I visited a specialist robot maker that sells through welding dealers. It needs a six-axis arc welding robot arm on its own stand, with wire feeder and torch, for job shops that weld frames and brackets. It expects to sell 3,000 a year and wants the whole machine, without cabinet and welding supply, built for about €12,000.

**Work**
- Reach is 1.44 m from the base's turning axis to the wrist centre.
- Payload is 6 kg on the tool face, with its centre up to 70 mm ahead and 40 mm to the side.
- Axis speeds, from base to tool, are 230, 200, 230, 430, 430 and 630°/s. The base turns ±170°.
- The torch must return to a taught point within ±0.1 mm.
- Welding is at 350 A, 50 % duty.

**Where it works**
- The last 350 mm of arm behind the wrist must enter a gap 220 mm wide between clamps. Dealers complain most about cables that catch there.
- There is spatter and grinding dust all day.
- Existing tables fix the arm's mounting face at 440 mm above the floor. The anchored footprint may be 750 × 950 mm.
- Dealers set it down with a 250 kg workshop crane, complete with stand, feeder and torch.

**What it connects to**
- The maker's cabinet has six 200 V servo amplifiers and 24 V brake outputs.
- The welding lead has a plug to EN 60974-12 with a 13 mm pin.
- The dealers' feeder runs on 24 V and is held by two M10 bolts 140 mm apart. Their torch has a 30 mm clamping barrel with an 8 mm locating hole, and a rotary cable coupling.

**Safety and service**
- ISO 10218-1 applies. If control fails at full speed, the three main axes must still be stopped mechanically.
- Dealers do the repairs, so a wrist motor or an encoder battery must be replaceable on site.

## Design

**What the arm has to hold**

The worst static case is the arm stretched level with its payload. I estimate the lower arm at 15 kg, the elbow 20, the feeder with bracket and cables 8, the forearm 12, the cable guard under it 0.3 and the wrist 3. About J2, mass times lever is 15×0.35 + 20×0.72 + 8×0.54 + 12×1.06 + 0.3×1.10 + 3×1.30 + 6×1.45 = 49.6 kg m, or 487 N m. About J3 the same sum gives 138 N m.

At the wrist, the payload's centre lies 170 mm from J5: 59 N × 0.17 m = 10 N m. The wrist's own weight adds about 1.5. The 40 mm side offset asks 2.4 N m of J6.

**Links that give 1.44 m**

J2 stands 155 mm ahead of J1 and 450 above the foot. The lower arm is 614 mm, and the forearm runs 640 forward from an axis 200 above J3. Stretched, that is 155 + 614 + √(640² + 200²) = 1,440 mm.

**Keeping cables out of the clamps**

A torch cable slung over the forearm is simple, but it catches in just the places the dealers complain about. So it runs through the arm: from the feeder behind the elbow through a guide tube of 51 mm bore, along a tunnel in the forearm, between the prongs of a fork and out through a 46 mm bore in the tool flange. The tunnel is open below, so that the cable can bow when the wrist bends.

That leaves no room for motors on the wrist's centreline. A 91 mm motor on each side of the 146 mm fork would make 328 mm, far over the 220 mm gap. The J5 and J6 motors therefore lie across the forearm's root, and belts run down the prongs. Over its covers the forearm is 146 + 2×19 = 184 mm wide.

Left open below, the tunnel would let the cable catch after all. With the wrist bent up by 90°, 403 mm of cable lie between the dust ring and the inner mouth of the wrist's bore, which are then 355 apart. I estimate that its middle sinks 48 mm below the forearm's axis, and its underside 59. So a guard closes tunnel and fork from below, with its floor 70 mm under the axis. The tunnel's first 67 mm beyond the dust ring stay open: there the cable's underside sinks to an estimated 23 mm below the axis, and the casting's edges beside it reach down to 40 mm or more. With the wrist bent down, the cable arches to about 46 mm, and the prongs stand 75 high there. J5 ends at 90° down, where the wrist clears the guard by 13 mm; further down it would strike it.

**Main axes: motor on the axis, cables round it**

A hollow reducer at J1 would let the cables pass through the middle, but it is dearer and pushes the motor aside. The cost aim decides for solid cycloidal reducers, 126:1, with the motor on the axis. Their own bearings carry the arm. The harness and the welding cable each roll in a U round the pillar under the J1 reducer.

| Axis | Motor | Rated / peak torque | Static need | Motor speed |
|---|---|---|---|---|
| J1 | 450 W | 288 / 890 N m | none | 4,830 rpm |
| J2 | 850 W | 500 / 1,250 N m | 487 N m | 4,200 rpm |
| J3 | 450 W | 245 / 612 N m | 138 N m | 4,830 rpm |

At J2 and J3 the reducer sets the limit, not the motor.

**Three wrist axes from 100 W motors**

J4 must turn round the guide tube. A hollow strain wave reducer of that bore would again be dear, so a small 30:1 gearhead drives a hollow ring gear, 32 to 88 teeth: 82.5:1 and 17 N m. A crossed roller bearing of 110 × 145 × 15 carries the forearm.

J5 has a 1:1 belt and an 80:1 strain wave set, for 18 N m. J6 has a 3:1 belt, a 2:1 bevel pair on the J5 axis and 15 to 100 teeth at the flange: 40:1 and 10 N m.

Plain gears would give J4 and J6 play, which ±0.1 mm does not allow. Each has a split gear whose loose half is sprung against the other flanks. At J4, four springs of 66 N at 15 mm, times 88/32, keep the mesh closed to 11 N m. At J6, six of 18 N at 35 mm keep it closed to 3.8.

**Iron below, aluminium above**

Base and turret are grey iron, sand-cast, since J2 does not lift them. Everything beyond J2 has to be light, because 487 N m is already close to the limit. The lower arm, elbow, forearm and wrist body are A356 sand castings. At 3,000 a year, sand moulds with cores make these hollow shapes without costly dies. They ask for 1.5° of draft in most places and 2 mm or more of stock on the main machined faces.

The elbow's and the forearm's covers and the cable guard are thin and simple, so die casting in A380 pays, with 2.5 mm walls on the forearm. The spur gears of J4 and J6 are 16MnCr5, hobbed and case-hardened. Hubs and spacers are turned, and plates are cut by laser.

**A stand kept light for the crane**

The stand is a 260 mm tube, 409 long, between a 12 mm floor plate and a 19 mm top plate: 440 mm in all. The floor plate is 680 × 820 mm. Across its narrower anchor span of 590 mm, J2's peak torque pulls 1,250 / 0.59 / 2 = 1.1 kN on each of two anchors. A runaway that hits J2's end stop, with an estimated 30 kN at 106 mm, makes it 2.7 kN, or 3.5 kN on a single anchor when the arm points toward a corner. A 20 mm plate would add 35 kg and break the 250 kg limit.

**Stopping a runaway**

Rigid stops would pass the whole shock to the castings. At J1 and J2 I use soft C45 pins of 20 mm under urethane sleeves. They bend at about 670 N m and are then replaced. I estimate 420 J at J1, which bends the pin by 420/670 = 0.63 rad, or 36°. Fully stretched with payload it may reach 550 J and 47°, so this needs a test. J3 stops on two urethane-jacketed pads. Its energy isn't worked out yet, and must be set against what pads, screws and lugs can bear before release.

**Welding current and harnesses**

350 A at 50 % duty is 350 × √0.5 = 248 A r.m.s. In 70 mm² of copper that is 3.5 A/mm². An insulating disc, bushes and a glass-epoxy dowel keep it out of the tool flange. A swivel in the torch spares the cable the turns of J6.

The main harness runs through the hollow lower arm. The wrist harness rolls round the guide tube at J4. Both are built and tested with their plugs on, and split grommets and clips close round them afterwards.

**Assembly and repair**

The J1 reducer joins turret and base on the bench, and this unit goes on the stand. Then come the J1 motor, J2 drive, lower arm, elbow, forearm and wrist, followed by wrist motors, belts, harnesses and covers. Feeder and torch follow, and the cable guard goes on last, under the laid torch cable.

The J5 and J6 motors come out sideways on their plates, which also tension the belts. The J4 motor leaves through the elbow's side, once the feeder, the side cover and the plate at the elbow's back are off. The battery board has a spare socket, so the new cell goes in before the old one comes out. Pairs of pin holes at each joint take a gauge for zeroing.

**Check against the brief**

- Reach: met, 1.44 m.
- Payload: met statically on every axis but J2. That has only 3 % in hand on estimated masses, so it stays open and is to be tested. The links must be weighed, and if the sum passes 500 N m, J2 needs a larger reducer or a lighter arm.
- Speeds: within the motors' limits, the closest being J4 at 5,910 of 6,000 rpm. J1 to J3 reach theirs only in short moves. To be tested under load.
- Base swing: met. The lug touches the sleeve at about 170.8°.
- Repeatability: to be tested. At full payload J4 can see 11.7 N m, just over its springs' 11, so the mesh can open: J4 must get stronger springs. The torch with its mount weighs under 2 kg and stays well below.
- Gap between clamps: met. The forearm is 184 mm wide, and the torch cable, which sinks to an estimated 59 mm below the axis, stays above the guard's floor at 70. That it runs freely there at full wrist speed is to be tested.
- Mounting height: met, 440 mm.
- Footprint: met, 680 × 820 mm. The connector hoods stand about 6 mm past one edge.
- Mass: not shown yet. The budget is 223 kg; my sum of the links is 234, an estimate only 6 % under the crane's 250. The machine must be weighed with its slings and, if too heavy, lose iron in base and turret. The slings' holds, two M12 eyebolt holes and the shipping bracket, still need a strength sum.
- 350 A at 50 %: heating to be tested. The welding cable bends to an estimated 58 mm in the J1 loop, about four times its diameter, so it is a wearing part. Worn through, it could burn the harness beside it or put welding current on the base, so before the robot is released a bending test under current must set after how many swings it is exchanged, well before strands or sheath fail.
- Overrun stops and ISO 10218-1: to be tested, J3's stop once its energy is worked out.
- Spatter and dust: to be tested.
- Interfaces for welding plug, feeder and torch: met, with a socket for the 13 mm pin, two M10 bolts 140 mm apart, and a 30 mm clamp with an 8 mm pin. Motors and brakes suit the cabinet's 200 V and 24 V, but the maker must be asked whether its amplifiers read these encoders and give J2's 23 A peak.
- Site repair: met for the J5 and J6 motors and the battery. For the J4 motor the feeder, the torch cable and the back plate with its guide tube must come off first, so that exchange is to be tested.
- Cost: not costed. Solid reducers, the J4 gear pair and sand castings serve it, but quotes must show whether €12,000 holds before casting patterns are ordered.

design.py (build123d, millimetres) builds the pieces and their assembly, and ends with product, the parts list, where each made piece names the folder of its shop programs. Its other words: bodies: what moves as one, the first standing still; joins: how the copies of a body hold; joints: a tree, each at 0 in the pose drawn; flexible: thin and springy; couples: gears, screws, belts and cables; cables: drawn only; order: each copy with the way it comes from, and how far; show: about six seconds of the product at work; stands: false if it is held, hung or bolted down; mounted: what a wall, door or bench holds; in_place: wound, tied or threaded where it sits; yearly: how many are made in a year; spec: the ratings, loads, sizes and flows of such a product; drives: what moves each axis; tools: tool points with their payload; unit: two parts of one bought reducer or screw; harnesses: wires and cables with their ends, holds and runs, cut to length. Part 1 of 5:

FILE: design.py
"""Six-axis hollow-arm arc welding robot of 1.44 m reach, on its pedestal, with wire feeder and torch."""

import math
from bisect import bisect
from collections import namedtuple
from functools import cache
from itertools import accumulate

from build123d import *


# ---------------------------------------------------------------- axes
MOUNT_HEIGHT = 440  # floor to the robot's mounting face
SHOULDER_OUT, SHOULDER_UP = 155, 450  # J1 to J2
LOWER_ARM = 614  # J2 to J3
ELBOW_UP = 200  # J3 to J4
FOREARM = 640  # J3 to J5, along J4
WRIST = 100  # J5 to the tool flange
POSE = {"J1": 109, "J2": 1, "J3": 0, "J4": -18, "J5": -61, "J6": 35}
TRAVEL = {"J1": (-170, 170), "J2": (-90, 155), "J3": (-85, 150), "J4": (-150, 150), "J5": (-90, 90), "J6": (-210, 210)}

WAYS = {"+X": (1, 0, 0), "-X": (-1, 0, 0), "+Y": (0, 1, 0), "-Y": (0, -1, 0), "+Z": (0, 0, 1), "-Z": (0, 0, -1)}


def seat(x, y, z, way):
    """A place on a face that looks that way."""
    return Plane((x, y, z), x_dir=(0, 1, 0) if "X" in way else (1, 0, 0), z_dir=WAYS[way]).location


def polar(radius, angle):
    return radius * math.cos(math.radians(angle)), radius * math.sin(math.radians(angle))


def circle_of(diameter, count, start=0):
    return [polar(diameter / 2, start + 360 * k / count) for k in range(count)]


def corners_of(length, width):
    return [(a * length / 2, b * width / 2) for a in (-1, 1) for b in (-1, 1)]


def spots(place, points, height=0):
    return [place * Pos(x, y, height) for x, y in points]


# Each link's frame: x forward, y to its left, z up. The base's connector box points along +x.
BASE = Pos(0, 0, MOUNT_HEIGHT)
TURRET = BASE * Rot(0, 0, POSE["J1"] - 180)
ARM = TURRET * Pos(SHOULDER_OUT, 0, SHOULDER_UP) * Rot(0, POSE["J2"], 0)
ELBOW = ARM * Pos(0, 0, LOWER_ARM) * Rot(0, -POSE["J3"], 0)
FORE = ELBOW * Pos(0, 0, ELBOW_UP) * Rot(POSE["J4"], 0, 0)
HAND = FORE * Pos(FOREARM, 0, 0) * Rot(0, -POSE["J5"], 0)
SPINDLE = HAND * seat(0, 0, 0, "+X") * Rot(0, 0, 90 + POSE["J6"])
TOOL = SPINDLE * Pos(0, 0, WRIST)
OVER = Rot(180, 0, 0)

# ---------------------------------------------------------------- shop sizes
STOCK, DRAFT, LEAD_IN, FIT = 3, 1.5, 0.5, 0.04  # on cast faces; degrees; chamfer of seats; play of pilots
PRESS, SNUG, TIGHT = 0.02, 0.008, 0.004  # interference of pressed bearings: large seats (N7), small seats (M6), small shafts (k5)
EDGE_BREAK = 0.3  # chamfer of the cut edges that a hand meets, on pieces that are not tumbled
NIP = 0.15  # a clamped bearing stands so far proud of its seat
CORD, CORD_ROOM, HUB_RING = 2, 1.5, 30  # O-rings: cord, the gap that squeezes it by a quarter, and the outside of those in the hubs
PLUG, PORT_THREAD = (6, 5), 10  # the flush grease plugs, and how deep their ports are threaded
SADDLE_SPOT = 9  # the spot face for a user's cable saddle
ZERO_HOLE = (2.5, 3)  # a pair across each joint takes the two pins of the mastering gauge when the joint stands at zero
PITCH = {3: 0.5, 4: 0.7, 5: 0.8, 6: 1, 8: 1.25, 10: 1.5, 12: 1.75, 16: 2}
CLEARANCE = {3: 3.4, 4: 4.5, 5: 5.5, 6: 6.6, 8: 9, 10: 11, 16: 18}
COUNTERBORE = {3: 6.2, 4: 7.6, 5: 9.5, 6: 11, 8: 16.5, 10: 20.5, 16: 32}  # from M8 up, for a washer
WASHER = {4: (4.3, 9, 0.8), 8: (8.4, 16, 1.6), 10: (10.5, 20, 2), 16: (17, 30, 3)}  # ISO 7089: bore, outside, thickness
CAP_HEAD = {3: (5.5, 2.5), 4: (7, 3), 5: (8.5, 4), 6: (10, 5), 8: (13, 6), 10: (16, 8), 16: (24, 14)}  # ISO 4762: head, key
Round = namedtuple("Round", "start outside inside edge", defaults=((), LEAD_IN))  # a turned piece: (diameter, up to z) for each step

# ---------------------------------------------------------------- motors and reducers
Servo = namedtuple("Servo", "frame corner flange pilot spigot circle screw body stator brake cap length shaft reach tap")
SERVO_850 = Servo(130, 165, 12, 110, 6, 145, 8, 122, 95, 140, 92, 182, 19, 35, 5)
SERVO_450 = Servo(90, 120, 10, 80, 5, 100, 6, 88, 95, 135, 70, 165, 16, 35, 5)
SERVO_100 = Servo(60, 80, 6, 50, 3, 70, 5, 60, 42, 71, 56, 91, 8, 25, 4)
Cycloid = namedtuple("Cycloid", "case flange pilot spigot output height circle screw out_circle out_screw")
CYCLOID_50 = Cycloid(170, 28, 146, 15, 118, 50, 158, 6, 90, 10)
CYCLOID_42 = Cycloid(159, 28, 136, 15, 118, 50, 148, 6, 90, 10)
CYCLOID_25 = Cycloid(133, 24, 113, 14, 94, 48, 123, 5, 72, 8)
CYCLOID_RATIO, CASE_SCREWS, OUTPUT_PILOT = 126, 16, 4
SLEEVE_D, SLEEVE_END, INPUT_STEM, INPUT_SEAL, KEY = 30, 42, 17, (30, 72, 8), 5
SEAL_FLOOR, SEAL_SHOULDER = 18, 69  # of the input seal: its depth under the motor's face, and the bore of the shoulder that it stops on at J1
SHAFT_FLAT, BEVEL_FLAT = 0.5, 0.8  # depth of the flats under the pulleys, and under the bevel gears
DOWEL, MOTOR_TAP, CARRIER_TAP = (8, 16), 13, 20
DOWEL_SLOT = (DOWEL[0] + 2, DOWEL[0] + 0.02, DOWEL[1] / 2 + 3)  # in each hub: length, width, depth
POWER_SOCKET, ENCODER_SOCKET, SOCKET_RISE = 66, 18, 18  # where the large motors' sockets stand
END_SOCKETS = [Pos(0, y, SERVO_100.length + 4) for y in (12, -12)]  # power and encoder, at J5 and J6
SIDE_SOCKETS = [seat(-SERVO_100.cap / 2 - 2, y, SERVO_100.length - 12, "-X") for y in (10, -10)]  # at J4 they face the elbow's cover
INPUT_SCREWS = (60, 70)  # lengths at J1 and J2, and at J3

# ---------------------------------------------------------------- pedestal
FLOOR_PLATE, ANCHOR_EDGE = (680, 820, 12), 45
COLUMN_D, COLUMN_WALL = 260, 6
TOP_PLATE, TOP_STOCK = (324, 324, 19), 20  # it is faced once the pedestal is welded
TOP_VENTS = circle_of(180, 4)  # they also take the screws that hold the plate for facing
FOOT_BOLTS = corners_of(260, 260)
FOOT_DOWELS, FOOT_DOWEL, DOWEL_RISE = [(-100, 132), (100, -132)], (12, 24), 10  # they put the robot back in its place after a refit

# ---------------------------------------------------------------- base
FOOT, FOOT_HEIGHT, FOOT_SEAT = 300, 20, 18
DRUM_D, DRUM_HEIGHT, BASE_WALL, BASE_FLOOR = 288, 157, 8, 12
PILLAR_D, PILLAR_TOP, PILLAR_ROOF = 130, 145, 20
J1_HUB = Rot(0, 0, POSE["J1"] - 180) * seat(0, 0, PILLAR_TOP, "-Z")
PILLAR_FOOT, PILLAR_BORE, DRUM_FLOOR = 137, 112, 24  # the thick floor takes the arm's moment from the pillar to the bolts
BOX_END, BOX_WIDTH, BOX_HEIGHT, BOX_SLOPE = 250, 210, 138, (205, 112)
BOX_ROOM = [(80, DRUM_FLOOR, 0), (140, DRUM_FLOOR, 20), (186, BASE_FLOOR, 20), (BOX_END - 13, BASE_FLOOR, 5), (BOX_END - 13, 109, 5), (200, 128, 5),
            (184, 128, 4), (181, 104, 4), (151, 104, 4), (148, 128, 4), (80, 128, 0)]
BOX_RIB = (155, 171, 118)  # up each side of the box: back, front, reach
PANEL = seat(BOX_END, 0, 57, "+X")
PANEL_SIZE, PANEL_WINDOW = (202, 106, 4), (174, 90)
PANEL_SCREWS = corners_of(188, 92)
Socket = namedtuple("Socket", "place cut flange screws hood")  # the lengths of a heavy-duty connector; its lever lies on its -x side
ENCODER_10B, POWER_16B = Socket(Pos(-62, 0), 65, 93, 83, 73), Socket(Pos(30, -24) * Rot(0, 0, 90), 82, 113, 103, 93)
SOCKETS = [ENCODER_10B, POWER_16B]  # each lever swings out over an edge of the plate
SOCKET_CUT, SOCKET_WIDTH, SOCKET_SCREWS, SOCKET_FLANGE, SOCKET_HEIGHT = 35, 43, 32, 4, 26
LATCH_PIN, LATCH_PINS, LEVER_SHEET, LEVER_GRIP = 6, (14, 34), 1.2, (-28, 38, 8)  # the grip: x, z, diameter
USER_SOCKET, AIR_UNIONS, USER_D, UNION_D = (34, 21), [(57, 35), (79, 35)], 20, 12
USER_FLANGE, USER_NOSE, USER_FLAT, USER_NUT = (23, 3), 18, 1, (24, 3)  # the user sockets go in from behind, with their wires on
BOARD_AT, BOARD_SIZE, BOARD_HOLES, STANDOFF = (-8, 28), (60, 32, 1.6), corners_of(52, 24), 8
BATTERY, BATTERY_SCREW, FITTING_INSIDE = (17, 50), (-37, -19), 16
FLOOR_RIB = (193, 205, -54, -1, 48)  # behind the window: back, front, right, left, top
EARTH, EARTH_LUG = seat(FLOOR_RIB[1] - 1, -12, 30, "+X") * Rot(0, 0, 180), 1  # the frame's earth screw, on a spot that is left bare
PLATE_EARTH = (76, 8)  # the plate's own earth screw, on a bare spot of its inner face
LOOP_STRIP, LOOP_LEG = (170, -85, -66, 4), (-24, 10, 25)  # length, sides, thickness; end, bottom, top
LOOP_BRACKET, LOOP_SCREWS = Pos(FLOOR_RIB[1], 0, DRUM_FLOOR), [(-46, 17.5), (-32, 17.5)]
GREASE_INLET, GREASE_UNION = seat(205, BOX_WIDTH / 2 - 0.5, 106, "+Y"), seat(0, 0, PILLAR_TOP - PILLAR_ROOF, "-Z")  # J1 is filled from below
WELD_INLET, WELD_SOCKET = seat(200, BOX_WIDTH / 2 - 1.5, 68, "+Y"), (30, 36, 26)  # the welding current's: thread, flats, length inside
HOSE_HOLE = Rot(0, 0, 20) * seat(PILLAR_D / 2, 0, 70, "+X")
# The stoppers of J1 and J2 are soft steel pins that bend at the mouths of their sockets, at 670 N m, and are renewed after an overrun.
# J1's 420 J at full speed bend its pin by 36 degrees, at 35 kN; J2's 225 J by 19 degrees, at 30 kN
STOPPER_D, STOPPER_SOCKET, STOPPER_SINK, STOPPER_TIGHT = 20, 26, 12, 0.03
STOPPER = Round(-STOPPER_SOCKET, [(STOPPER_D + STOPPER_TIGHT, 30)], (), 1)
STOPPER_SLEEVE = Round(STOPPER_SINK, [(26, 29)], [(STOPPER_D - 0.4, 29)])  # it cushions a slow touch
STOPPER_AT, STOPPER_WELL, STOPPER_BOSS = 166, 42, (54, 64, 92)  # the boss under it: length, width, underside
J1_STOPPER = Pos(STOPPER_AT, 0, BOX_HEIGHT - STOPPER_SINK)
# Harness and welding cable each roll round the pillar in a U; spacers lift the clips of the harness clear of the welding cable
HARNESS_SCREW, WELD_SCREW, TOP_SCREW = (83, -60), (141, -32), (125, 120)  # radius and angle: each one's clip on the base, and both on the turret
LOOP_LIFT, HARNESS_LOOP, WELD_LOOP = 16, (108, 690), (120, 710)  # the spacers; each loop's track radius and free length
BASE_ZERO = seat(0, -140, 149, "-Y")

# ---------------------------------------------------------------- turret
SKIRT_BOTTOM, DECK, CEILING, SKIRT_BORE = 160, 243, 232, 276
MOTOR_WALL = 45  # motor face to reducer face at J1 and J2
J1_FACE = PILLAR_TOP + CYCLOID_42.height
J1_SEAT = seat(0, 0, J1_FACE, "-Z")
J1_MOTOR = seat(0, 0, J1_FACE + MOTOR_WALL, "+Z")
J2_SEAT, J2_SEAT_D = seat(SHOULDER_OUT, -MOTOR_WALL, SHOULDER_UP, "-Y"), CYCLOID_50.case + 3
J2_MOTOR = seat(SHOULDER_OUT, 0, SHOULDER_UP, "+Y") * Rot(0, 0, 90)
SHOULDER_D, J1_BOSS_D, MOTOR_WELL_D, J2_STEP = 184, 168, 140, 382
# Rows of the upright lofts: height, back, front, right, left, fullness, widest line.
SKIRT_ROWS = [(SKIRT_BOTTOM, -146, 160, -146, 146, 2, 0), (195, -149, 174, -149, 149, 2, 0), (228, -151, 180, -151, 151, 2, 0),
              (238, -148, 178, -148, 148, 2, 0), (243, -140, 172, -140, 140, 2, 0)]
FLANK_ROWS = [(234, -30, 166, -128, 60, 2.3, -22), (256, -5, 184, -102, 40, 2.4, -22), (290, 28, 201, -66, 20, 2.8, -22),
              (325, 50, 216, -49, 5, 3.5, -22), (350, 62, 222, -41, 0, 3.5, -22)]
FLANK_ROOM_ROWS = [(222, 90, 132, -62, -6, 3, -30), (250, 82, 162, -76, -6, 3, -30), (290, 80, 188, -53, -6, 3.5, -26),
                   (322, 80, 202, -39, -6, 4, -22)]
GUARD_ROWS = [(234, -138, 170, -180, 141, 2, -22), (300, -118, 204, -180, 136, 2, -22), (372, -90, 231, -180, 126, 2, -22)]
GUARD_WALL, GUARD_SLOPE = 9, ((-45, DECK), (135, 380))
UPRIGHT = [(45, 200, 0), (166, 200, 0), (212, 300, 400), (247, 400, 200), (247, 450, 0), (63, 450, 0), (52, 330, 300)]
HOOD = [(-195, -154, 16), (52, -154, 30), (90, -60, 0), (-100, 100, 0), (-195, 100, 45)]
HOOD_ROOM = [(-182, -144, 10), (-92, -144, 6), (-92, 88, 6), (-182, 88, 36)]
CORNER_ROOM = [(-100, -144, 0), (-42, -144, 5), (-100, -110, 0)]  # cores out the corner between hood and skirt, under the tray
TRAY, TRAY_FLOOR, TRAY_WALL = [(-128, -145, 14), (38, -145, 24), (38, -84, 24), (-128, -84, 14)], 207, 9
TRAY_COVER, TRAY_SCREWS = (-140, -79, -151, -78, 2), [(-134, -86), (-134, -120)]  # back, front, right, left, thickness
HATCH, HATCH_WINDOW = seat(-191, -28, 201, "-X"), (124, 52)  # the hand hole to the clips under the deck
HATCH_COVER, HATCH_SCREWS = (158, 66, 2), corners_of(142, 44)
DRIVE_CORE = Round(-MOTOR_WALL - 12, [(58, -12), (128, 12)], (), 3)  # through the walls of J1 and J2
J1_VENT, J2_VENT = J1_MOTOR * Pos(0, -50), seat(SHOULDER_OUT + SHOULDER_D / 2, -23, SHOULDER_UP, "+X")
RISER, RISER_D = Pos(-106, 6, DECK), 38  # the hole for the leads of the J1 and J2 motors
WELD_RISER = Pos(-160, 0, DECK)  # the like hole for the welding cable
RISER_GROMMET, WELD_GROMMET, J3_GROMMET = (Round(-8, [(RISER_D + 0.4, 0), (RISER_D + 6, 2)], [(RISER_D - 8, -2), (bore, 2)])
                                           for bore in (13, 14, 9))  # split, and pushed in once the plugs have passed
DECK_SPOT = (13, 1.5)  # the spot faces under the screws of the clips that hang from the deck: diameter, depth
STOP_LUG, LUG_BLEND = (145, 178, 27, 145), 3  # J1's: inner and outer radius, width, underside
LIFT_LUG = Pos(196, 62, 272) * Rot(0, 0, 30) * seat(8, 0, 0, "+X")
# Two M12 eyebolts and the shipping bracket's two eyes take four slings, which surround the folded arm's centre of mass
EYEBOLTS, EYEBOLT = [LIFT_LUG, Pos(SHOULDER_OUT, -17, SHOULDER_UP + SHOULDER_D / 2)], (12, 26)
TURRET_SADDLE = seat(-32, -153, 219, "-Y")
TURRET_ZEROS = [seat(0, 146, 168, "+Y"), seat(SHOULDER_OUT + SHOULDER_D / 2, -35, SHOULDER_UP, "+X")]
J2_STOPPERS = spots(J2_SEAT, [polar(106, angle) for angle in (-80, -147)], 1 - STOPPER_SINK)
J2_WELL, J2_BOSS = 32, 44  # round each of them
J2_BOSS_FLAT = SERVO_450.frame / 2 + 2  # the rear boss is flat where the J1 motor is lifted out past it
GUARD_AT, GUARD_SIZE, GUARD_ARCH, GUARD_FOOT = -108, (154, 105, 6), (60, 52), 52  # the yellow shipping bracket
GUARD_SCREWS, GUARD_EYES, GUARD_EYE_D = [(GUARD_AT - 38, y) for y in (-54, 54)], [(-50, 82), (50, 82)], 16
BEND_RADIUS, CORNER = 8, 8  # of the shipping and feeder brackets

# ---------------------------------------------------------------- lower arm
J2_OUTPUT = -MOTOR_WALL - CYCLOID_50.height
J3_FACE, J3_MOTOR_FACE = -27, 30
J3_OUTPUT = J3_FACE - CYCLOID_25.height
ARM_PARTING = -108
ARM_ROWS = [(-68, -68, 68, -127, -88, (6, 5)), (10, -72, 68, -128, -88, (6, 5)), (65, -90, 52, -138, -92, (6, 4.5)),
            (125, -108, 14, -174, -95, (6, 4.5)),
            (190, -116, -10, -184, -99, (6, 5)), (300, -119, -17, -184, -100, (6, 5)), (425, -121, -17, -184, -99, (6, 5)),
            (485, -112, -4, -164, -90, (6, 4.5)),
            (550, -84, 28, -126, -73, (6, 4.5)), (608, -58, 57, -115, -68, (6, 5)), (671, -57, 57, -114, -68, (6, 5))]
CHANNEL_X, CHANNEL_WIDTH, CHANNEL_FLOOR, CHANNEL_DEPTH, CHANNEL_SPAN = -67, 72, -129, 47, (5, 590)
CHANNEL_ROOF, CHANNEL_BACK = (158, 442), (146, 470)  # between these heights the channel has a roof, and a back wall
HOLLOW_FLOOR, HOLLOW_SPAN = -110, (144, 444)
ARM_CLIPS = [(112, 0), (476, 18)]  # the harness clips in the channel's mouths: height, and lean toward the hub
ARM_TIES, TIE_SEAT = [(-62, -182, 185), (-66, -182, 420)], 64  # seats of the welding cable's clips
ARM_LUGS = [(-16, 112, 62, 34, -56), (-19, 127, 58, 46, -80),
             (-18, 529, 56, 42, -60), (-21, 510, 56, 54, -80)]  # the stepped stops: x, z, width, height, tip
J2_HUB = seat(0, J2_OUTPUT, 0, "-Y")
J3_HUB = seat(0, J3_OUTPUT, LOWER_ARM, "-Y")
PORT_RECESS = 14  # for the plugs of the grease ports
J2_GRIP, J3_GRIP = 20, 27  # metal under the hub screws' hardened washers
ARM_ZEROS = [seat(68, -104, 0, "+X"), seat(-56.5, -95, LOWER_ARM, "-X")]

# ---------------------------------------------------------------- elbow
ELBOW_D, ELBOW_SIDE, BARREL_D, ELBOW_WALL = 172, -52, 170, 8
ELBOW_BACK, ELBOW_FRONT, BULKHEAD, BAY_FACE, FEEDER_SEAT = 50, 217, 205, -112, 108
NECK = [(-86, 0, 0), (*polar(ELBOW_D / 2, -42), 0), (216, 112, 0), (216, 170, 0), (54, 170, 0), (54, FEEDER_SEAT + 2, 0), (-64, FEEDER_SEAT + 2, 20)]
NECK_ROWS = [(60, 62, 150, -40, 22, 3, 0), (115, 56, 204, -62, 44, 4, 0), (170, 55, 212, -82, 72, 5, 0)]
NECK_ROOM = [(70, 72, 10), (150, 72, 16), (196, 122, 20), (196, 160, 0), (70, 160, 0)]
J3_ROOM = [(76, -24, 4), (174, 87, 4), (-52, 87, 6), (-56, 58, 4), (-24, 73, 30), (30, 73, 60), (73, 30, 60)]
BAY = [(ELBOW_BACK, 120, 22), (ELBOW_FRONT, 120, 26), (ELBOW_FRONT, 286, 12), (ELBOW_BACK, 286, 14)]
BAY_ROOM = [(60, 131, 14), (BULKHEAD - 2, 131, 18), (BULKHEAD - 2, 276, 5), (60, 276, 14)]
BAY_SCREWS = [(100, 281), (180, 281), (211, 160), (150, 125.5), (55, 200)]
BAY_COVER_HEIGHT, COVER_WALL, COVER_SEAT = 44, 2.5, 4
SNOUT = Pos(57, 109) * Rot(0, 0, 58)  # where the harness enters the cover, and its slant
SNOUT_SIZE, SLEEVE = (85, 54, 46), 38
SNOUT_RELIEF, SNOUT_GROMMET = 19, (27, 12)  # the notch that clears the lower arm at J3's stop; the grommet's start and length
SADDLE, SADDLE_THICKNESS = [(55, 126, 0), (120, 126, 0), (120, 143, 8), (55, 181, 0)], 10  # in the bay's corner, under the harness clip
J3_SEAT = seat(0, J3_FACE, 0, "-Y")
J3_MOTOR = seat(0, J3_MOTOR_FACE, 0, "+Y") * Rot(0, 0, -90)
J3_CORE = Round(-72, [(58, -32), (106, STOCK), (130, 37)], (), 3)
J3_PADS = spots(seat(0, ELBOW_SIDE + 5, 0, "-Y"), [polar(94, angle) for angle in (12, 81)])  # in sockets, so that the screws take no shear
PAD, PAD_SEAT = Round(0, [(25.9, 22)], [(CLEARANCE[10], 6), (17, 22)], 1), 26
J3_VENT, ELBOW_ZERO = J3_MOTOR * Pos(50, 0), seat(-85, -35, 0, "-X")
J3_OUTLET = seat(112, J3_MOTOR_FACE + 2, 98, "+Y")  # of the J3 motor's leads
BACK = seat(ELBOW_BACK, 0, ELBOW_UP, "-X")
BACK_BORE, BACK_PLATE, BACK_SCREWS = 116, (142, 4), circle_of(130, 6)
# The wrist harness crosses J4 in a U that rolls round the guide tube, between a clip on the back plate and one on the ring gear
ROLL_LOOP, ROLL_CLIPS, BACK_CLIP_ANGLE, RING_CLIP_ANGLE = (44, 385), 50, 195, 234  # track radius and free length; radius and angles of the screws
BACK_SOCKET, BACK_CLIP, BACK_UNIONS = polar(45, 80), polar(ROLL_CLIPS, -BACK_CLIP_ANGLE), [polar(44, -15), polar(44, -42)]
GUIDE_TUBE, GUIDE_START = (55, 2, 230.5), 42
TUBE_BUSH = Round(-10, [(51, 0), (55, 3)], [(47, 3)], 0.8)
FEEDER_SCREWS = [(x, y) for x in (-32, 27) for y in (-30, 8)]

# ---------------------------------------------------------------- J4
Gear = namedtuple("Gear", "module teeth start end shift", defaults=(0,))
BACKLASH = 0.05  # of the module, on each gear
# A split gear has a loose half that springs turn against the other flanks of its mate, so that the mesh has no play.
Springs = namedtuple("Springs", "count radius outer wire coils fitted free")
POCKET_CUTTER, POCKET_PLAY, END_PLAY = 2, 0.2, 0.05  # of the springs' pockets, and of a loose half
J4_RING, J4_PINION, J4_SCISSOR = Gear(1.5, 88, 220, 231), Gear(1.5, 32, 220, 226), Gear(1.5, 32, 226, 231)
J4_SPRINGS = Springs(4, 15, 5, 1, 6, 12, 14.5)  # 66 N each: they keep the mesh closed to 11 N m at J4
J4_HEAD_RATIO, J4_ANGLE, PINION_HUB, PINION_END = 30, 153, 22, J4_SCISSOR.end + END_PLAY
PINION_AT = polar(J4_RING.module * (J4_RING.teeth + J4_PINION.teeth) / 2, J4_ANGLE)
ROLL = seat(0, 0, ELBOW_UP, "+X")  # z runs along J4, from J3
GEARHEAD_LENGTH, GEARHEAD_PILOT, GEARHEAD_SHAFT, SEAT_CORNER = 52, 40, 14, 7.5
GEARHEAD_FRAME, GEARHEAD_D, GEARHEAD_ADAPTER = (66, 82, 26), 63, 6  # side, corners and length round the spline; round the output bearing; before the set
GEARHEAD_SCREWS, PINION_KEYWAY = [polar(26.5, a) for a in (60, 153, 246)], 9.3
# The J4 motor is drawn back through a notch in the elbow's back, where a key reaches its screws; an ear of the back plate shuts it
MOTOR_NOTCH, BACK_EAR = 63, [(0, 0, 0), (BAY_FACE, 0, 6), (BAY_FACE, -78, 6), (0, -78, 6)]
RETAINER_ZERO = seat(0, -BARREL_D / 2, 255, "-Y")
CASE_FRONT, ROOT_FACE, ROLL_BORE, RING_SEAT, FLANGE_SEAT = 251, 260, 84, 214, 256
ROLL_BEARING, ROLL_SEALS = (110, 145, 15), ((110, 122, 6), (130, 142, 7))
ROLL_SCREWS = circle_of(158, 8, 165)[1:]
J4_PORTS = spots(Pos(*PINION_AT), [polar(18, angle) for angle in (105, 230)], 243)
ROLL_DOWELS = [polar(79, a) for a in (52, 232)]
ROOT_SCREWS, RING_SCREWS, ROOT_DOWEL = circle_of(97, 5, 54), circle_of(97, 5, 18), [polar(56, 0)]
J4_RING_BLANK = Round(209, [(110, 220), (135, 231), (116, CASE_FRONT - ROLL_BEARING[2]), (110 - SNUG, 239)], [(ROLL_BORE, 239)])
J4_FLANGE = Round(239.2, [(110, CASE_FRONT), (120, 252), (130, ROOT_FACE + 2)], [(ROLL_BORE, ROOT_FACE + 2)])
J4_RETAINER = Round(CASE_FRONT, [(BARREL_D, 259.5)], [(136, 252.5), (142, 259.5)])
J4_PINION_BLANK = Round(J4_PINION.start, [(51, J4_PINION.end), (PINION_HUB - FIT, PINION_END)], [(GEARHEAD_SHAFT, PINION_END)], 0.3)
J4_SCISSOR_BLANK = Round(J4_SCISSOR.start, [(51, J4_SCISSOR.end)], [(PINION_HUB, J4_SCISSOR.end)], 0.3)

# ---------------------------------------------------------------- forearm
PRONG_D, SIDE_FACE, SIDE_COVER_HEIGHT = 112, 73, 19
SIDE = [(271, 0, 12), (345, 12, 100), (410, 12, 150), (630, -42, 0), (636, 50, 0), (410, 104, 150), (271, 104, 22)]
SIDE_SCREWS = [(276, 22), (325, 99), (462, 86.5), (534, 69), (604, 52.5), (691, 0), (588, -26.5), (510, -7.5), (420, 14), (345, 16.5)]
FORK = [(464, -49, 52), (720, -49, 0), (720, 61, 0), (464, 61, 52)]
FORK_RELIEF, FORK_BOSS = (530, 2.5), 90  # where the wrist swings, the cast faces lie back from the two machined bosses
FORK_BOSS_FOOT, FORK_BOSS_SLOPE = 96, 40  # their flanks are cast sloping, so that facing leaves a blunt edge
ROOT_D, ROOT_SADDLE = 146, seat(270, -68, -14, "-Y")
FOREARM_ZEROS = [seat(265, 0, -72, "-Z"), seat(695, 68, 12, "+X")]
KEEL_ROWS = [(266, -66, 66, -66, 66, 2, 0), (300, -66, 60, -58, 58, 2.3, 0), (330, -56, 60, -52, 52, 3, 0), (375, -28, 60, -50, 50, 4, 0),
             (440, 8, 60, -48, 48, 4, 0)]
TUNNEL_WIDTH, TUNNEL_ROOF, TUNNEL_START = 50, 20, 286
THROAT_D, THROAT_LENGTH, THROAT_TAPER = 51, 22, 15  # the cone that leads the torch cable from the dust ring into the tunnel
DUST_RING = (48, 28, 12)  # bore, height of its flat, thickness
CHAMBER = [(290, 27, 6), (454, 26, 6), (454, 86, 10), (408, 97, 60), (279, 97, 14), (279, 74, 20), (290, 58, 20)]
PLATE_SEAT, MOTOR_PLATE, PLATE_CORNER, PLATE_SLOTS, WINDOW = 57, (92, 62, 6), 6, [(-38.5, 0), (38.5, 0)], 65
TIE_BRIDGE = (297, -15, 7)  # x, y and diameter of the bar that the wrist harness is tied to
MOUTH_AT, MOUTH_RADIUS = 463, 16  # the tunnel is open below, and its mouth is rounded, so that the torch cable bows out freely either way
TUNNEL_MOUTH = [(440, 0, 0), (490, 0, 0), (490, 92, 0), (MOUTH_AT, 64, 0), (MOUTH_AT, TUNNEL_ROOF, MOUTH_RADIUS), (440, TUNNEL_ROOF, 0)]
LINER_PLACE, LINER, LINER_SCREWS = Pos(MOUTH_AT, 0, TUNNEL_ROOF - 3), (120, 44, 46, 3), [(-14, 36), (14, 36)]  # length, height, width, thickness
PRONG_POCKET = [(480, 14, 8), (584, -11, 8), (584, 47, 8), (480, 72, 8)]
# The cable guard is a trough under tunnel and fork, with room for the torch cable when the wrist bends up. Its rim lies in a recess of the
# forearm's sloping underside, and it ends where the wrist, bent down by 90 degrees, still clears it
TROUGH_SEAT = Pos(465, 0, -0.3) * Rot(0, 13.8, 0) * OVER
TROUGH_ROWS = [(355, -23, 23, -34, 60, 5, 12), (440, -23, 23, -58, 60, 5, 12), (515, -23, 23, -73, 60, 5, 12), (568, -23, 23, -62, 60, 5, 12)]
TROUGH_RIM = [(-29, -64, 6), (32, -64, 6), (32, -56, 0), (106, -56, 14), (106, 44, 14), (32, 44, 0), (32, 64, 6), (-29, 64, 6)]
TROUGH_RECESS, TROUGH_SCREWS = (-30, 34, -66, 66, 6), [(-20, -37), (-20, 37), (20, -58), (20, 58)]

# ---------------------------------------------------------------- belts
BELT_PITCH, BELT_WIDTH, BELT_LINE, BELT_TOOTH, BELT_LAND, BELT_BACK = 4.5, 6, 80.5, 1.7, 0.4, 0.8
Belt = namedtuple("Belt", "teeth driver driven rise")
J5_BELT, J6_BELT = Belt(158, 20, 20, 62), Belt(130, 14, 42, 58)
SHAFT_END, PULLEY_WEB = PLATE_SEAT + SERVO_100.reach, 2


def pulley_radius(teeth):
    return teeth * BELT_PITCH / (2 * math.pi)


def belt_span(belt):
    """The distance between the pulleys at which the belt is taut."""
    straight = BELT_PITCH * (belt.teeth - (belt.driver + belt.driven) / 2)
    return (straight + math.sqrt(straight**2 - 8 * (pulley_radius(belt.driven) - pulley_radius(belt.driver)) ** 2)) / 4


J5_MOTOR_X, J6_MOTOR_X = (FOREARM - math.sqrt(belt_span(belt) ** 2 - belt.rise**2) for belt in (J5_BELT, J6_BELT))
J5_PLATE = seat(J5_MOTOR_X, -PLATE_SEAT, J5_BELT.rise, "-Y")
J6_PLATE = seat(J6_MOTOR_X, PLATE_SEAT, J6_BELT.rise, "+Y")

# ---------------------------------------------------------------- wrist; z of the round pieces counts from the wrist's centre
RIGHT, LEFT, AHEAD = seat(0, 0, 0, "-Y"), seat(0, 0, 0, "+Y"), seat(0, 0, 0, "+X")
RIGHT_PRONG, LEFT_PRONG = Pos(FOREARM, 0, 0) * RIGHT, Pos(FOREARM, 0, 0) * LEFT
FORK_FACES = [(RIGHT_PRONG, -FORK[0][1]), (LEFT_PRONG, FORK[2][1])]
CHEEK_D, CHEEKS, CABLE_GAP, HEAD_HEIGHT = 88, (48, 60), 50, 108
HEAD_TOP, HEAD_FACE, HOUSING_FACE = 43, 63, 85
CABLE_LIP, LIP_RADIUS = 5, 4  # a rounded lip keeps the torch cable off the turning J6 ring gear and its screws
BEARING_60, BEARING_55, BEARING_15, BEARING_8, BEARING_5 = (60, 78, 10), (55, 72, 9), (15, 28, 7), (8, 16, 5), (5, 11, 5)
NEEDLE_START = HEAD_FACE + 0.5  # needle bearing HK0509 beyond the J6 pinion
NEEDLE_BORE = 5  # shaft diameter, inside the needles
NEEDLE_OD = 9  # outside diameter, once pressed in
NEEDLE_L = 9  # width
NEEDLE_NEEDLE = 1.5  # needle diameter
NEEDLE_N = 10  # needles
NEEDLE_WALL = 0.5  # cup wall
WAVE_RATIO, WAVE_FLOOR, SHIM, WAVE_SEAT, WAVE_TOP = 80, 31.8, 0.2, 53.4, 64.5  # strain wave set of size 17
WAVE_OD = 60  # circular spline outer diameter, h7
WAVE_W = 6.5  # circular spline width
WAVE_PCD = 54  # its bolt circle
WAVE_N = 12
WAVE_HOLE = 3.5  # its screw holes
WAVE_L = 32.5  # length over all
WAVE_PD = 43.18  # pitch diameter of the teeth
WAVE_BOSS = 27.2  # output boss diameter
WAVE_BORE = 11  # output boss bore, H7
WAVE_BPCD = 19  # output bolt circle
WAVE_BN = 6  # output screws
WAVE_BHOLE = 3.5  # output screw holes
WAVE_P = 4.6  # how far the input hub stands above the circular spline
WAVE_HUB = 18.8  # input hub diameter
WAVE_SHAFT = 8  # motor shaft bore, H7
WAVE_KEY = 0  # keyway width; 0: held by set screws alone
WAVE_KH = 0  # keyway depth in the hub
WAVE_SET = 3  # set screws in the hub, two at 90 degrees
SPLINE_SCREWS, FLEX_SCREWS, HUB_SCREWS = circle_of(WAVE_PCD, WAVE_N), circle_of(WAVE_BPCD, WAVE_BN), circle_of(76, 6)
HUB_PILOT, HUB_SEAT, HUB_FACE, CAP_FACE, CLAMP_FACE = 68, 58, 65, 69, 42
J5_HUB = Round(37, [(60 - SNUG, 47), (65, 49), (HUB_PILOT - FIT, HUB_SEAT), (84, HUB_FACE)], [(46, WAVE_SEAT), (WAVE_OD, HUB_FACE)],
               0.4)
J5_CAP = Round(63.2, [(WAVE_OD - FIT, HUB_FACE), (84, CAP_FACE), (36, 75)], [(28 - PRESS, 73), (24, 75)], 0.4)
J5_SHAFT = Round(37, [(5, 42), (6.5, 46), (8, WAVE_TOP), (18, 66), (15 + TIGHT, 72.9), (8, SHAFT_END)], (), 0.3)
SEALING_CAP = (8.09, 3, 0.75)  # DIN 443: it shuts the clamp's bore behind the small bearing
FLEX_CLAMP = Round(29, [(WAVE_BORE - FIT, 35.6), (27, CLAMP_FACE)], [(8, 37), (11 - SNUG, CLAMP_FACE)], 0.2)
TRUNNION_PILOT, TRUNNION_NOSE, CROSS_BEARING, CROSS_SEATS, CROSS_END = 38, (30, 79), (8, 22, 7), (63, 72), 84.5
# The shim under the keeper is chosen 0.03 over the measured gap: it preloads the two pivot bearings, and the left one's seat is deeper than it needs
PIVOT_SHIM, PIVOT_FLOAT = 0.5, 0.5
PIVOT_BEARING = SIDE_FACE - PIVOT_SHIM - BEARING_55[2]
TRUNNION = Round(57, [(TRUNNION_PILOT - FIT, 60), (55, SIDE_FACE - PIVOT_SHIM), (60, 75), TRUNNION_NOSE],
                 [(32, CROSS_SEATS[0]), (22 - SNUG, 70), (19, CROSS_SEATS[1]), (22 - SNUG, TRUNNION_NOSE[1])], 0.4)
PIVOT_SPACER = Round(60, [(60, PIVOT_BEARING)], [(55.1, PIVOT_BEARING)], 0.3)
FLYWHEEL, FLYWHEEL_SCREW = Round(64, [(34, 72)], [(8.02, 72)]), 68
J5_FLATS, WAVE_SCREW, BEVEL_SCREW, TRUNNION_SEAT = [(57, 64.2), (73.5, SHAFT_END)], 62.2, 13.5, 71
TRUNNION_SCREWS, KEEPER, KEEPER_SCREWS = circle_of(46.5, 6, 30), (67, 78, 1.5), circle_of(82, 3, 75)
J6_RING, J6_SCISSOR, J6_PINION = Gear(0.8, 100, 53.5, 59, -0.3), Gear(0.8, 100, 59, 62.3, -0.3), Gear(0.8, 15, 53.2, 62.3, 0.3)
J6_SPRINGS, SCISSOR_SEAT = Springs(6, 35, 3, 0.6, 8, 9, 10.5), 63
BEVEL_TEETH, BEVEL_FACE, BEVEL_PLAY, BEVEL_SHIM = (15, 30), 5, 0.02, 0.3  # a lapped pair, set to that play by shim and spacer
BEVEL_FLOOR, BEVEL_GAP = 57, 0.4  # the cross shaft ends short of the floor of the pinion's bore, so that the screw clamps any shim
BEVEL_SPACER = Round(17, [(10.5, 20)], [(8.1, 20)], 0.1)
NUT_THREAD, NUT_PITCH, NUT_KEY, NUT_FLOOR = 18, 1, 12, 26  # the nut that clamps the pinion shaft's ball bearing; where its thread ends
BEARING_NUT = Round(25, [(15.7, 30), (NUT_THREAD, 38)], [(14, 30), (NUT_KEY, 38)], 0.2)
J6_OFFSET = J6_RING.module * (J6_RING.teeth + J6_PINION.teeth) / 2
CROSS_SHAFT = Round(BEVEL_FLOOR + BEVEL_GAP, [(6, CROSS_SEATS[0]), (8 + TIGHT, 70), (10.5, CROSS_SEATS[1]), (8 + TIGHT, CROSS_END)], (),
                    0.3)
J6_SHAFT = Round(6, [(8 + TIGHT, 25), (10, J6_PINION.start), (14.08, J6_PINION.end), (NEEDLE_BORE, 72)], (), 0.2)
TOOL_BORE, J6_SEALS = 46, ((60, 72, 6), (70, 82, 6))
J6_RING_BLANK = Round(47, [(60, J6_RING.start), (81.12, J6_RING.end), (SCISSOR_SEAT - FIT, 65), (60 - SNUG, 68)], [(TOOL_BORE, 68)], 0.3)
J6_SCISSOR_BLANK = Round(J6_SCISSOR.start, [(81.12, J6_SCISSOR.end), (67, 65 - END_PLAY)], [(SCISSOR_SEAT, 65 - END_PLAY)], 0.3)
TOOL_FLANGE = Round(68.2, [(60, HOUSING_FACE), (65, 86), (70, WRIST)], [(TOOL_BORE, WRIST)], 0.4)
J6_RETAINER = Round(HOUSING_FACE, [(97, 92.5)], [(73, 86.5), (82, 92.5)], 0.4)
J6_RING_SCREWS, RETAINER_SCREWS = circle_of(53, 6), circle_of(90, 6, 30)
HOUSING_SCREWS, HOUSING_DOWELS = [(y, z) for y in (-39, 50) for z in (-41, 41)], [(51, 24), (51, -24)]
J5_PORTS, J6_PORT, BEVEL_PORT = spots(Pos(), circle_of(44, 2, 75), CAP_FACE), seat(CHEEKS[1], 0, 76, "+X"), seat(-43, 40, 0, "-X")
WRIST_VENTS = [seat(0, 40, 43.5, "+Z"), seat(57.5, 0, 54, "+Z")]  # of the bevel gears' and the ring gear's chamber
HOUSING_BOSS = (-18, 7 - HEAD_HEIGHT / 2, 24)  # x, y, diameter
HOUSING_ZERO, J6_ZERO, FLANGE_ZERO = Pos(55, 12, HOUSING_FACE - NIP), seat(48.5, 0, 89, "+X"), seat(0, -35, 95.5, "-Y")
TOOL_SCREWS, TOOL_DOWEL = circle_of(56, 6), polar(28, 30)  # the tool face: a 70 pilot, six M4 on a 56 circle and a 4 mm dowel

# ---------------------------------------------------------------- torch and feeder; z counts from the tool flange
INSULATOR = Round(-2, [(80, 2), (65 - PRESS, 4)], [(70 + PRESS, 0), (TOOL_BORE, 4)], 0.3)  # centred on the flange; its spigot centres the ring
TORCH_RING = Round(2.2, [(80, 18)], [(65, 4), (44, 18)])
BUSH, BUSH_SEAT, BUSH_WASHER = Round(-5.8, [(6, 0), (9, 1.5)], [(4.2, 1.5)], 0.1), 10, Round(1.5, [(8, 2.5)], [(4.3, 2.5)], 0.1)
POST, POST_FOOT = (-46, -34, 30), (44, 2.5, 18, 34)  # the holder's post: back, front, width; its foot: width, start, end, end of the taper
POST_FACE, POST_SINK = seat(POST[1], 0, 0, "+X"), 3
POST_SCREWS, POST_DOWELS = [(-9, 10), (9, 10)], [(-17, 10), (17, 10)]
TORCH_START, SWITCH = 19, Rot(0, 0, -50) * seat(20, 0, 165.5, "+X")
SWIVEL = Round(TORCH_START, [(26, 36), (20, 50), (24, 54)], (), 1)
CLAMP_SPAN, CLAMP_WIDTH, CLAMP_CAP, CLAMP_GAP, BARREL = (84, 134), 54, 20, 1, 30
CLAMP_SCREWS = [(y, z) for y in (-21, 21) for z in (96, 122)]
TORCH_KEY = seat(5 - BARREL / 2, 0, sum(CLAMP_SPAN) / 2, "-X")  # the tip of the pin that clocks the torch and sets its length
NECK_START, NECK_STRAIGHT, NECK_RADIUS, NECK_BEND, NECK_END, NOZZLE, NECK_D = 254, 10, 90, 35, 34, 82, 19
NUT_START = 232
NECK_WAY = Pos(-NECK_RADIUS, 0, NECK_START + NECK_STRAIGHT) * Rot(0, -NECK_BEND, 0) * Pos(NECK_RADIUS, 0, 0)
SHELF, SHELF_LEG, FEEDER_BOLTS = (-300, 40, 90, 6), 112, [(-92, 0), (-232, 0)]  # back, front, width, thickness
FEEDER_FLOOR = FEEDER_SEAT + SHELF[3]
SHELF_PLACE, SHELF_TAPER, FEEDER_SLIDE = Pos(SHELF[0], 0, FEEDER_SEAT) * Rot(0, 0, 180), (36, 36), 20
FEEDER_SPAN, FEEDER_WIDTH, FEEDER_TOP, TORCH_SOCKET, INLET_D, INLET_LENGTH, INLET_TUBE = (-256, -12), 100, 252, 22, 16, 34, 8
DOME_SEAT, KNOB_SEAT = Pos(FEEDER_SPAN[0] + 66, 0, FEEDER_TOP), Pos(FEEDER_SPAN[1] - 86, 0, FEEDER_TOP)
BOOT_SEAT, STUD = seat(FEEDER_SPAN[0] + 11, 12 - FEEDER_WIDTH / 2, FEEDER_FLOOR + 12, "-Y"), (8, 10)
WELD_STUD, WELD_LUG = Pos(FEEDER_SPAN[1] + TORCH_SOCKET - 8, 0, ELBOW_UP + 33), 3
TERMINAL, TERMINAL_LEDGE = (10, 20), (-32, 8, -9, 42, 6)  # the welding stud, and the ledge under its cable's clip
TERMINAL_CAP = (26, 42, 23, 1.5)  # width, reach, height, wall
BOOT, BOOT_SIDE = [(-232, 140, 10), (-300, 122, 30), (-316, 96, 12), (-346, 96, 9), (-346, 74, 9), (-232, 74, 22)], 58

# ---------------------------------------------------------------- cable clips: size and place of the screw
CLIP_BAND, CLIP_WIDTH, CLIP_TAB, CLIP_NUT = 2, 15, 7, 9
LOOP_D, BUNDLE_D, WELD_D = 26, 22, 14  # the harness in the J1 loop and beyond it, and the welding cable
# Beside each end of a sleeve a smaller clip grips the wires themselves; a spacer brings it into line
SPACER_HEIGHT, CLIP_STEP = (SLEEVE - BUNDLE_D) / 2, 18
CLIP_SPACER, LOOP_SPACER = (Round(-height, [(13, 0)], [(6.4, 0)], 0.3) for height in (SPACER_HEIGHT, LOOP_LIFT))


def clip_reach(size):
    return size / 2 + CLIP_BAND + CLIP_TAB


def round_seat(radius, angle, height):
    """The seat of a clip that holds a cable on a track round z, inside the screw."""
    return Rot(0, 0, angle) * Pos(radius, 0, height)


LOOP_CLIP_LOW = round_seat(*HARNESS_SCREW, DRUM_FLOOR + LOOP_STRIP[3]) * Rot(0, 0, 180)
WELD_CLIP_LOW, LOOP_CLIP_HIGH = round_seat(*WELD_SCREW, DRUM_FLOOR + LOOP_STRIP[3]), round_seat(*TOP_SCREW, CEILING) * OVER
TRAY_CLIP = Pos(-70, -92, TRAY_FLOOR) * Rot(0, 0, 90)
TRAY_SEAL, SEAL_FELT = seat(HOOD_ROOM[1][0], TRAY_CLIP.position.Y - clip_reach(SLEEVE), TRAY_FLOOR + SLEEVE / 2 + CLIP_BAND, "+X"), 12
CEILING_CLIP, HOOD_CLIP = Pos(-170, -62, CEILING) * Rot(0, 0, 180) * OVER, Pos(-152, -120, DECK) * Rot(0, 0, 72)
WRIST_CLIP, RING_CLIP = ROLL * round_seat(ROLL_CLIPS, BACK_CLIP_ANGLE, ELBOW_BACK), round_seat(ROLL_CLIPS, RING_CLIP_ANGLE, J4_RING_BLANK.start) * OVER
DECK_SEATS = [place * OVER * Pos(0, 0, DECK - CEILING - DECK_SPOT[1]) for place in (LOOP_CLIP_HIGH, CEILING_CLIP)]
DECK_CLIP = Pos(-76, 88, DECK) * Rot(0, 0, 145)
CHANNEL_CLIPS = [seat(CHANNEL_X - 21, CHANNEL_FLOOR, z, "-Y") * Rot(0, 0, 180 - lean) for z, lean in ARM_CLIPS]
GRIP_SEATS = [place * Pos(-SPACER_HEIGHT, side * CLIP_STEP) for place, side in zip(CHANNEL_CLIPS, (-1, 1))]
TIE_CLIPS = [seat(x + 12, y, z, "-Y") for x, y, z in ARM_TIES]
SNOUT_SEAT = seat(0, BAY_FACE, 0, "-Y") * SNOUT * Pos(50, -clip_reach(BUNDLE_D)) * Rot(0, 0, -90)
FEEDER_CLIP = WELD_STUD * Pos(16, -52, -8)


# ================================================================ modelling helpers
UP, DOWN = (Align.CENTER, Align.CENTER, Align.MIN), (Align.CENTER, Align.CENTER, Align.MAX)
STANDING = Plane((0, 0, 0), x_dir=(0, 0, 1), z_dir=(0, 1, 0))  # for lofts that run upward
LYING = Plane.XZ  # for lofts that run forward


def section(x, y0, y1, z0, z1, n, mid, slope, side):
    """The outline across X at x: y0 to y1 wide at height mid, z0 to z1 high. n: 2 an ellipse, 6 nearly square. Both halves lean in from mid by slope."""
    y, half, edges = (y0 + y1) / 2, (y1 - y0) / 2, []
    for high, power in zip((z1 - mid, z0 - mid), n):
        lean = min(slope * abs(high), 0.6 * half)
        turns = [k * math.pi / 400 for k in range(401)]
        rise = [abs(math.sin(t)) ** (2 / power) if 0 < k < 400 else 0 for k, t in enumerate(turns)]
        fine = [(x, y + (half - lean * r) * math.copysign(abs(math.cos(t)) ** (2 / power), math.cos(t)), mid + high * r) for t, r in zip(turns, rise)]
        run = [0, *accumulate(math.dist(a, b) for a, b in zip(fine, fine[1:]))]
        marks = [(bisect(run, s := run[-1] * k / 12) - 1, s) for k in range(1, 12)]
        points = [Vector(fine[0]), *(Vector(fine[i]) + (Vector(fine[i + 1]) - Vector(fine[i])) * ((s - run[i]) / (run[i + 1] - run[i]))
                                     for i, s in marks), Vector(fine[-1])]
        ways = [Vector(0, -lean, way * high).normalized() * (run[-1] / 12) for way in (1, -1)]
        edges.append(Edge.make_spline(points, ways, parameters=list(range(13)), scale=False))
    return Wire([edges[side < 0], Edge.make_line((x, y0, mid), (x, y1, mid))] if side else edges)

def barrel_end(row, depth):
    """Rows that close a loft in a half round about its Z."""
    x, y0, y1, z0, z1, n, mid = row
    y, out = (y0 + y1) / 2, []
    for f in (0.12, 0.2, 0.3, 0.4, 0.5, 0.6, 0.7, 0.8, 0.87, 0.93, 0.97, 0.99, 1):
        high = 1 - (1 - f) ** 4 * 1.3
        out.append((x + depth * (1 - math.sqrt(1 - f * f)), y + (y0 - y) * f, y + (y1 - y) * f, mid + (z0 - mid) * high, mid + (z1 - mid) * high, n,
                    mid))
    return out


def even(rows):
    """Rows at even steps, on curves that pass through the given ones and never overshoot them."""
    flat = [(*r[:5], *(r[5] if isinstance(r[5], tuple) else (r[5], r[5])), r[6]) for r in rows]
    steps = [math.hypot(b[0] - a[0], max(abs(v - u) for u, v in zip(a[1:5], b[1:5]))) for a, b in zip(flat, flat[1:])]
    rates = [[(v - u) / h for u, v in zip(a, b)] for a, b, h in zip(flat, flat[1:], steps)]
    slopes = [rates[0], *([2 * p * q / (p + q) if p * q > 0 else 0 for p, q in zip(a, b)] for a, b in zip(rates, rates[1:])), rates[-1]]
    out, count = [], min(max(round(sum(steps) / 15), 14), 44)
    for i in range(count):
        s, k = i * sum(steps) / (count - 1), 0
        while k < len(steps) - 1 and s > steps[k]:
            s, k = s - steps[k], k + 1
        t, h = s / steps[k], steps[k]
        r = [(1 + 2 * t) * (1 - t) ** 2 * a + t * (1 - t) ** 2 * h * p + t * t * (3 - 2 * t) * b + t * t * (t - 1) * h * q
             for a, b, p, q in zip(flat[k], flat[k + 1], slopes[k], slopes[k + 1])]
        out.append((*r[:5], (r[5], r[6]), r[7]))
    return out


def body(rows, at, side=0):
    """A smooth solid through rows (x, y0, y1, z0, z1, n, mid) along the plane's X. side 1 or -1: only what lies above or below mid."""
    rows = even(rows)
    near = [(rows[max(k - 1, 0)], rows[min(k + 1, len(rows) - 1)]) for k in range(len(rows))]
    steep = [min(math.hypot(1, max(abs(b[1] - a[1]), abs(b[2] - a[2])) / (b[0] - a[0])), 4) for a, b in near]
    return Solid.make_loft([at * section(*r, math.tan(math.radians(DRAFT)) * s, side) for r, s in zip(rows, steep)])


def outline(corners, *discs):
    """A sketch through corners (x, y, radius), joined with discs (x, y, diameter)."""
    if sum(a[0] * b[1] - b[0] * a[1] for a, b in zip(corners, [*corners[1:], corners[0]])) < 0:
        corners = corners[::-1]
    with BuildSketch() as sketch:
        Polygon(*[corner[:2] for corner in corners], align=None)
        for x, y, radius in corners:
            if radius:
                fillet(sketch.vertices().sort_by_distance((x, y, 0))[0], radius)
        for x, y, diameter in discs:
            with Locations((x, y)):
                Circle(diameter / 2)
    return sketch.sketch


def oblong(x0, x1, y0, y1, radius=0):
    return outline([(x0, y0, radius), (x1, y0, radius), (x1, y1, radius), (x0, y1, radius)])


def drafted(sketch, plane, above, below=0, edge=0, draft=DRAFT):
    """The sketch drawn out to one or both sides of a parting plane, with draft, and rounded at its far edges."""
    halves = []
    for height in filter(None, (above, -below)):
        with BuildPart() as half:
            extrude(sketch, abs(height), dir=(0, 0, 1), taper=draft)
            if edge:
                fillet(half.faces().sort_by(Axis.Z)[-1].edges(), edge)
        halves.append(half.part.solid() if height > 0 else half.part.solid().mirror(Plane.XY))
    return plane.location * (halves[0].fuse(halves[1]) if halves[1:] else halves[0])


def rod(place, diameter, start, end, draft=0, edge=0):
    """A round solid along the place's z, narrowing toward its end."""
    with BuildPart() as solid:
        with BuildSketch(Plane.XZ):
            add(outline([(0, start, 0), (diameter / 2, start, 0), (diameter / 2 - abs(end - start) * math.tan(math.radians(draft)), end, edge),
                         (0, end, 0)]))
        revolve(axis=Axis.Z)
    return place * solid.part


def contour(start, steps, edge, sense):
    """(radius, z) along turned steps, outside (sense 1) or inside (-1), with a chamfer on each corner that stands out."""
    points, low = [], start
    for k, (diameter, high) in enumerate(steps):
        before, after = (sense * (diameter - steps[j][0]) / 2 if 0 <= j < len(steps) else 9 for j in (k - 1, k + 1))
        first, last = (min(edge, round(rise / 2, 2)) for rise in (before, after))
        points += [(diameter / 2 - sense * first, low), (diameter / 2, low + first)] if before > 0 else [(diameter / 2, low)]
        points += [(diameter / 2, high - last), (diameter / 2 - sense * last, high)] if after > 0 else [(diameter / 2, high)]
        low = high
    return points


def half_section(piece):
    """The sketch of a turned piece, to be revolved about z."""
    inside = contour(piece.start, piece.inside, piece.edge, -1) or [(0, piece.start), (0, piece.outside[-1][1])]
    with BuildSketch(Plane.XZ) as sketch:
        Polygon(*contour(piece.start, piece.outside, piece.edge, 1), *inside[::-1], align=None)
    return sketch.sketch


def holes(places, diameter, depth, above=0):
    """Cuts plain holes under the places, and clears the room above them."""
    with Locations(*[place * Pos(0, 0, above) for place in places]):
        Cylinder(diameter / 2, depth + above, align=DOWN, mode=Mode.SUBTRACT)


def tapped(places, thread, engaged):
    """Cuts blind threads for screws that go in so far."""
    holes(places, thread, math.ceil(engaged + 3.3 * PITCH[thread]), 1)


def bores(places, diameter, depth):
    """Cuts seats with a lead-in."""
    cutter = outline([(0, 0, 0), (diameter / 2 + LEAD_IN, 0, 0), (diameter / 2, -LEAD_IN, 0), (diameter / 2, -depth, 0), (0, -depth, 0)])
    with Locations(*places):
        add(Solid.revolve((Plane.XZ * cutter).face(), 360, Axis.Z), mode=Mode.SUBTRACT)


def ports(places, depth):
    """Cuts grease ports that are threaded at their mouths."""
    holes(places, PLUG[0], PORT_THREAD, 2)
    holes(places, PLUG[0] - PITCH[PLUG[0]], depth)


def zero_holes(*places):
    holes(places, *ZERO_HOLE, 1)


def saddle_hole(place):
    """A spot face and an M4 thread for a user's cable saddle; a button screw blanks it."""
    holes([place], SADDLE_SPOT, 0, 4)
    tapped([place], 4, 8)


def face_off(place):
    """Machines away all that stands above the place."""
    holes([place], 2000, 0, 40)


def tooth_outline(module, teeth, shift=0, thinned=BACKLASH, steps=2):
    """One flank of an involute tooth that lies on +x: (radius, angle in degrees) from root to tip."""
    pressure, pitch = math.radians(20), module * teeth / 2
    base, root, tip = pitch * math.cos(pressure), pitch + module * (shift - 1.25), pitch + module * (shift + 1)
    half = module * (math.pi / 2 + 2 * shift * math.tan(pressure) - thinned) / (2 * pitch) + math.tan(pressure) - pressure
    radii = [max(base, root) + (tip - max(base, root)) * k / steps for k in range(steps + 1)]
    flank = [(r, math.degrees(half - math.tan(math.acos(base / r)) + math.acos(base / r))) for r in radii]
    return [(root, flank[0][1])] * (root < base - 0.01) + flank


def tooth_gaps(gear):
    """The sketch of all that a hob takes from the blank."""
    flank, step = tooth_outline(gear.module, gear.teeth, gear.shift), 360 / gear.teeth
    near, far = [polar(r, a) for r, a in flank], [polar(r, step - a) for r, a in flank]
    with BuildSketch() as gap:
        with BuildLine():
            ThreePointArc(*near[-3:])
            Polyline(near[-1], polar(flank[-1][0] + 1, flank[-1][1]), polar(flank[-1][0] + 1, step - flank[-1][1]), far[-1])
            ThreePointArc(*far[-3:])
            Polyline(*far[-3::-1], *near[:-2])
        make_face()
    with BuildSketch(Plane.XY.offset(gear.start)) as gaps:
        with PolarLocations(0, gear.teeth):
            add(gap.sketch)
    return gaps.sketch


def cut_teeth(gear):
    extrude(tooth_gaps(gear), gear.end - gear.start, dir=(0, 0, 1), mode=Mode.SUBTRACT)


def take_up(gear):
    """The angle by which a loose half stands ahead of its gear when both touch the mate."""
    return math.degrees(4 * BACKLASH / gear.teeth)


def spring_places(springs, height):
    """The middle of each spring, between the halves of a split gear; it lies along y."""
    return [Rot(0, 0, 360 * (k + 0.5) / springs.count) * Pos(springs.radius, 0, height) for k in range(springs.count)]


def cut_spring_pockets(springs, height, sense):
    """Pockets in the gear (sense -1) or its loose half (1): each bears on one end of its spring, and leaves the other end free."""
    width, end = springs.outer + POCKET_PLAY, springs.fitted / 2
    with BuildSketch() as pocket:
        add(oblong(-width / 2, width / 2, -sense * (end + POCKET_CUTTER), sense * end, POCKET_CUTTER / 2))
        with Locations((0, sense * (end - POCKET_CUTTER / 2))):
            SlotCenterToCenter(width, POCKET_CUTTER)
    for place in spring_places(springs, height):
        extrude(place * pocket.sketch, width / 2, dir=(0, 0, sense), mode=Mode.SUBTRACT)


def cut_flat(diameter, start, end, depth=SHAFT_FLAT):
    """The flat of a shaft, on its +x side."""
    with Locations((diameter / 2 - depth, 0, start)):
        Box(2, diameter, end - start, align=(Align.MIN, Align.CENTER, Align.MIN), mode=Mode.SUBTRACT)


def flatted_bore(diameter, start, depth=SHAFT_FLAT):
    with BuildSketch(Plane.XY.offset(start)) as sketch:
        Circle(diameter / 2)
        split(bisect_by=Plane.YZ.offset(diameter / 2 - depth), keep=Keep.BOTTOM)
    return sketch.sketch


def case_holes(unit):
    return circle_of(unit.circle, CASE_SCREWS, 180 / CASE_SCREWS)


def output_holes(unit):
    """Three groups of three, between the reducer's crankshafts."""
    return [polar(unit.out_circle / 2, group + step) for group in (90, 210, 330) for step in (-28, 0, 28)]


def output_dowel(unit):
    return [polar(unit.out_circle / 2, 270)]


def dowel_slot(unit):
    """It points at the hub's centre: the pilot centres the hub, and the dowel only clocks it."""
    with BuildSketch() as slot:
        with Locations(*output_dowel(unit)):
            SlotOverall(*DOWEL_SLOT[:2], rotation=90)
    return slot.sketch


def motor_holes(motor):
    return circle_of(motor.circle, 4, 45)
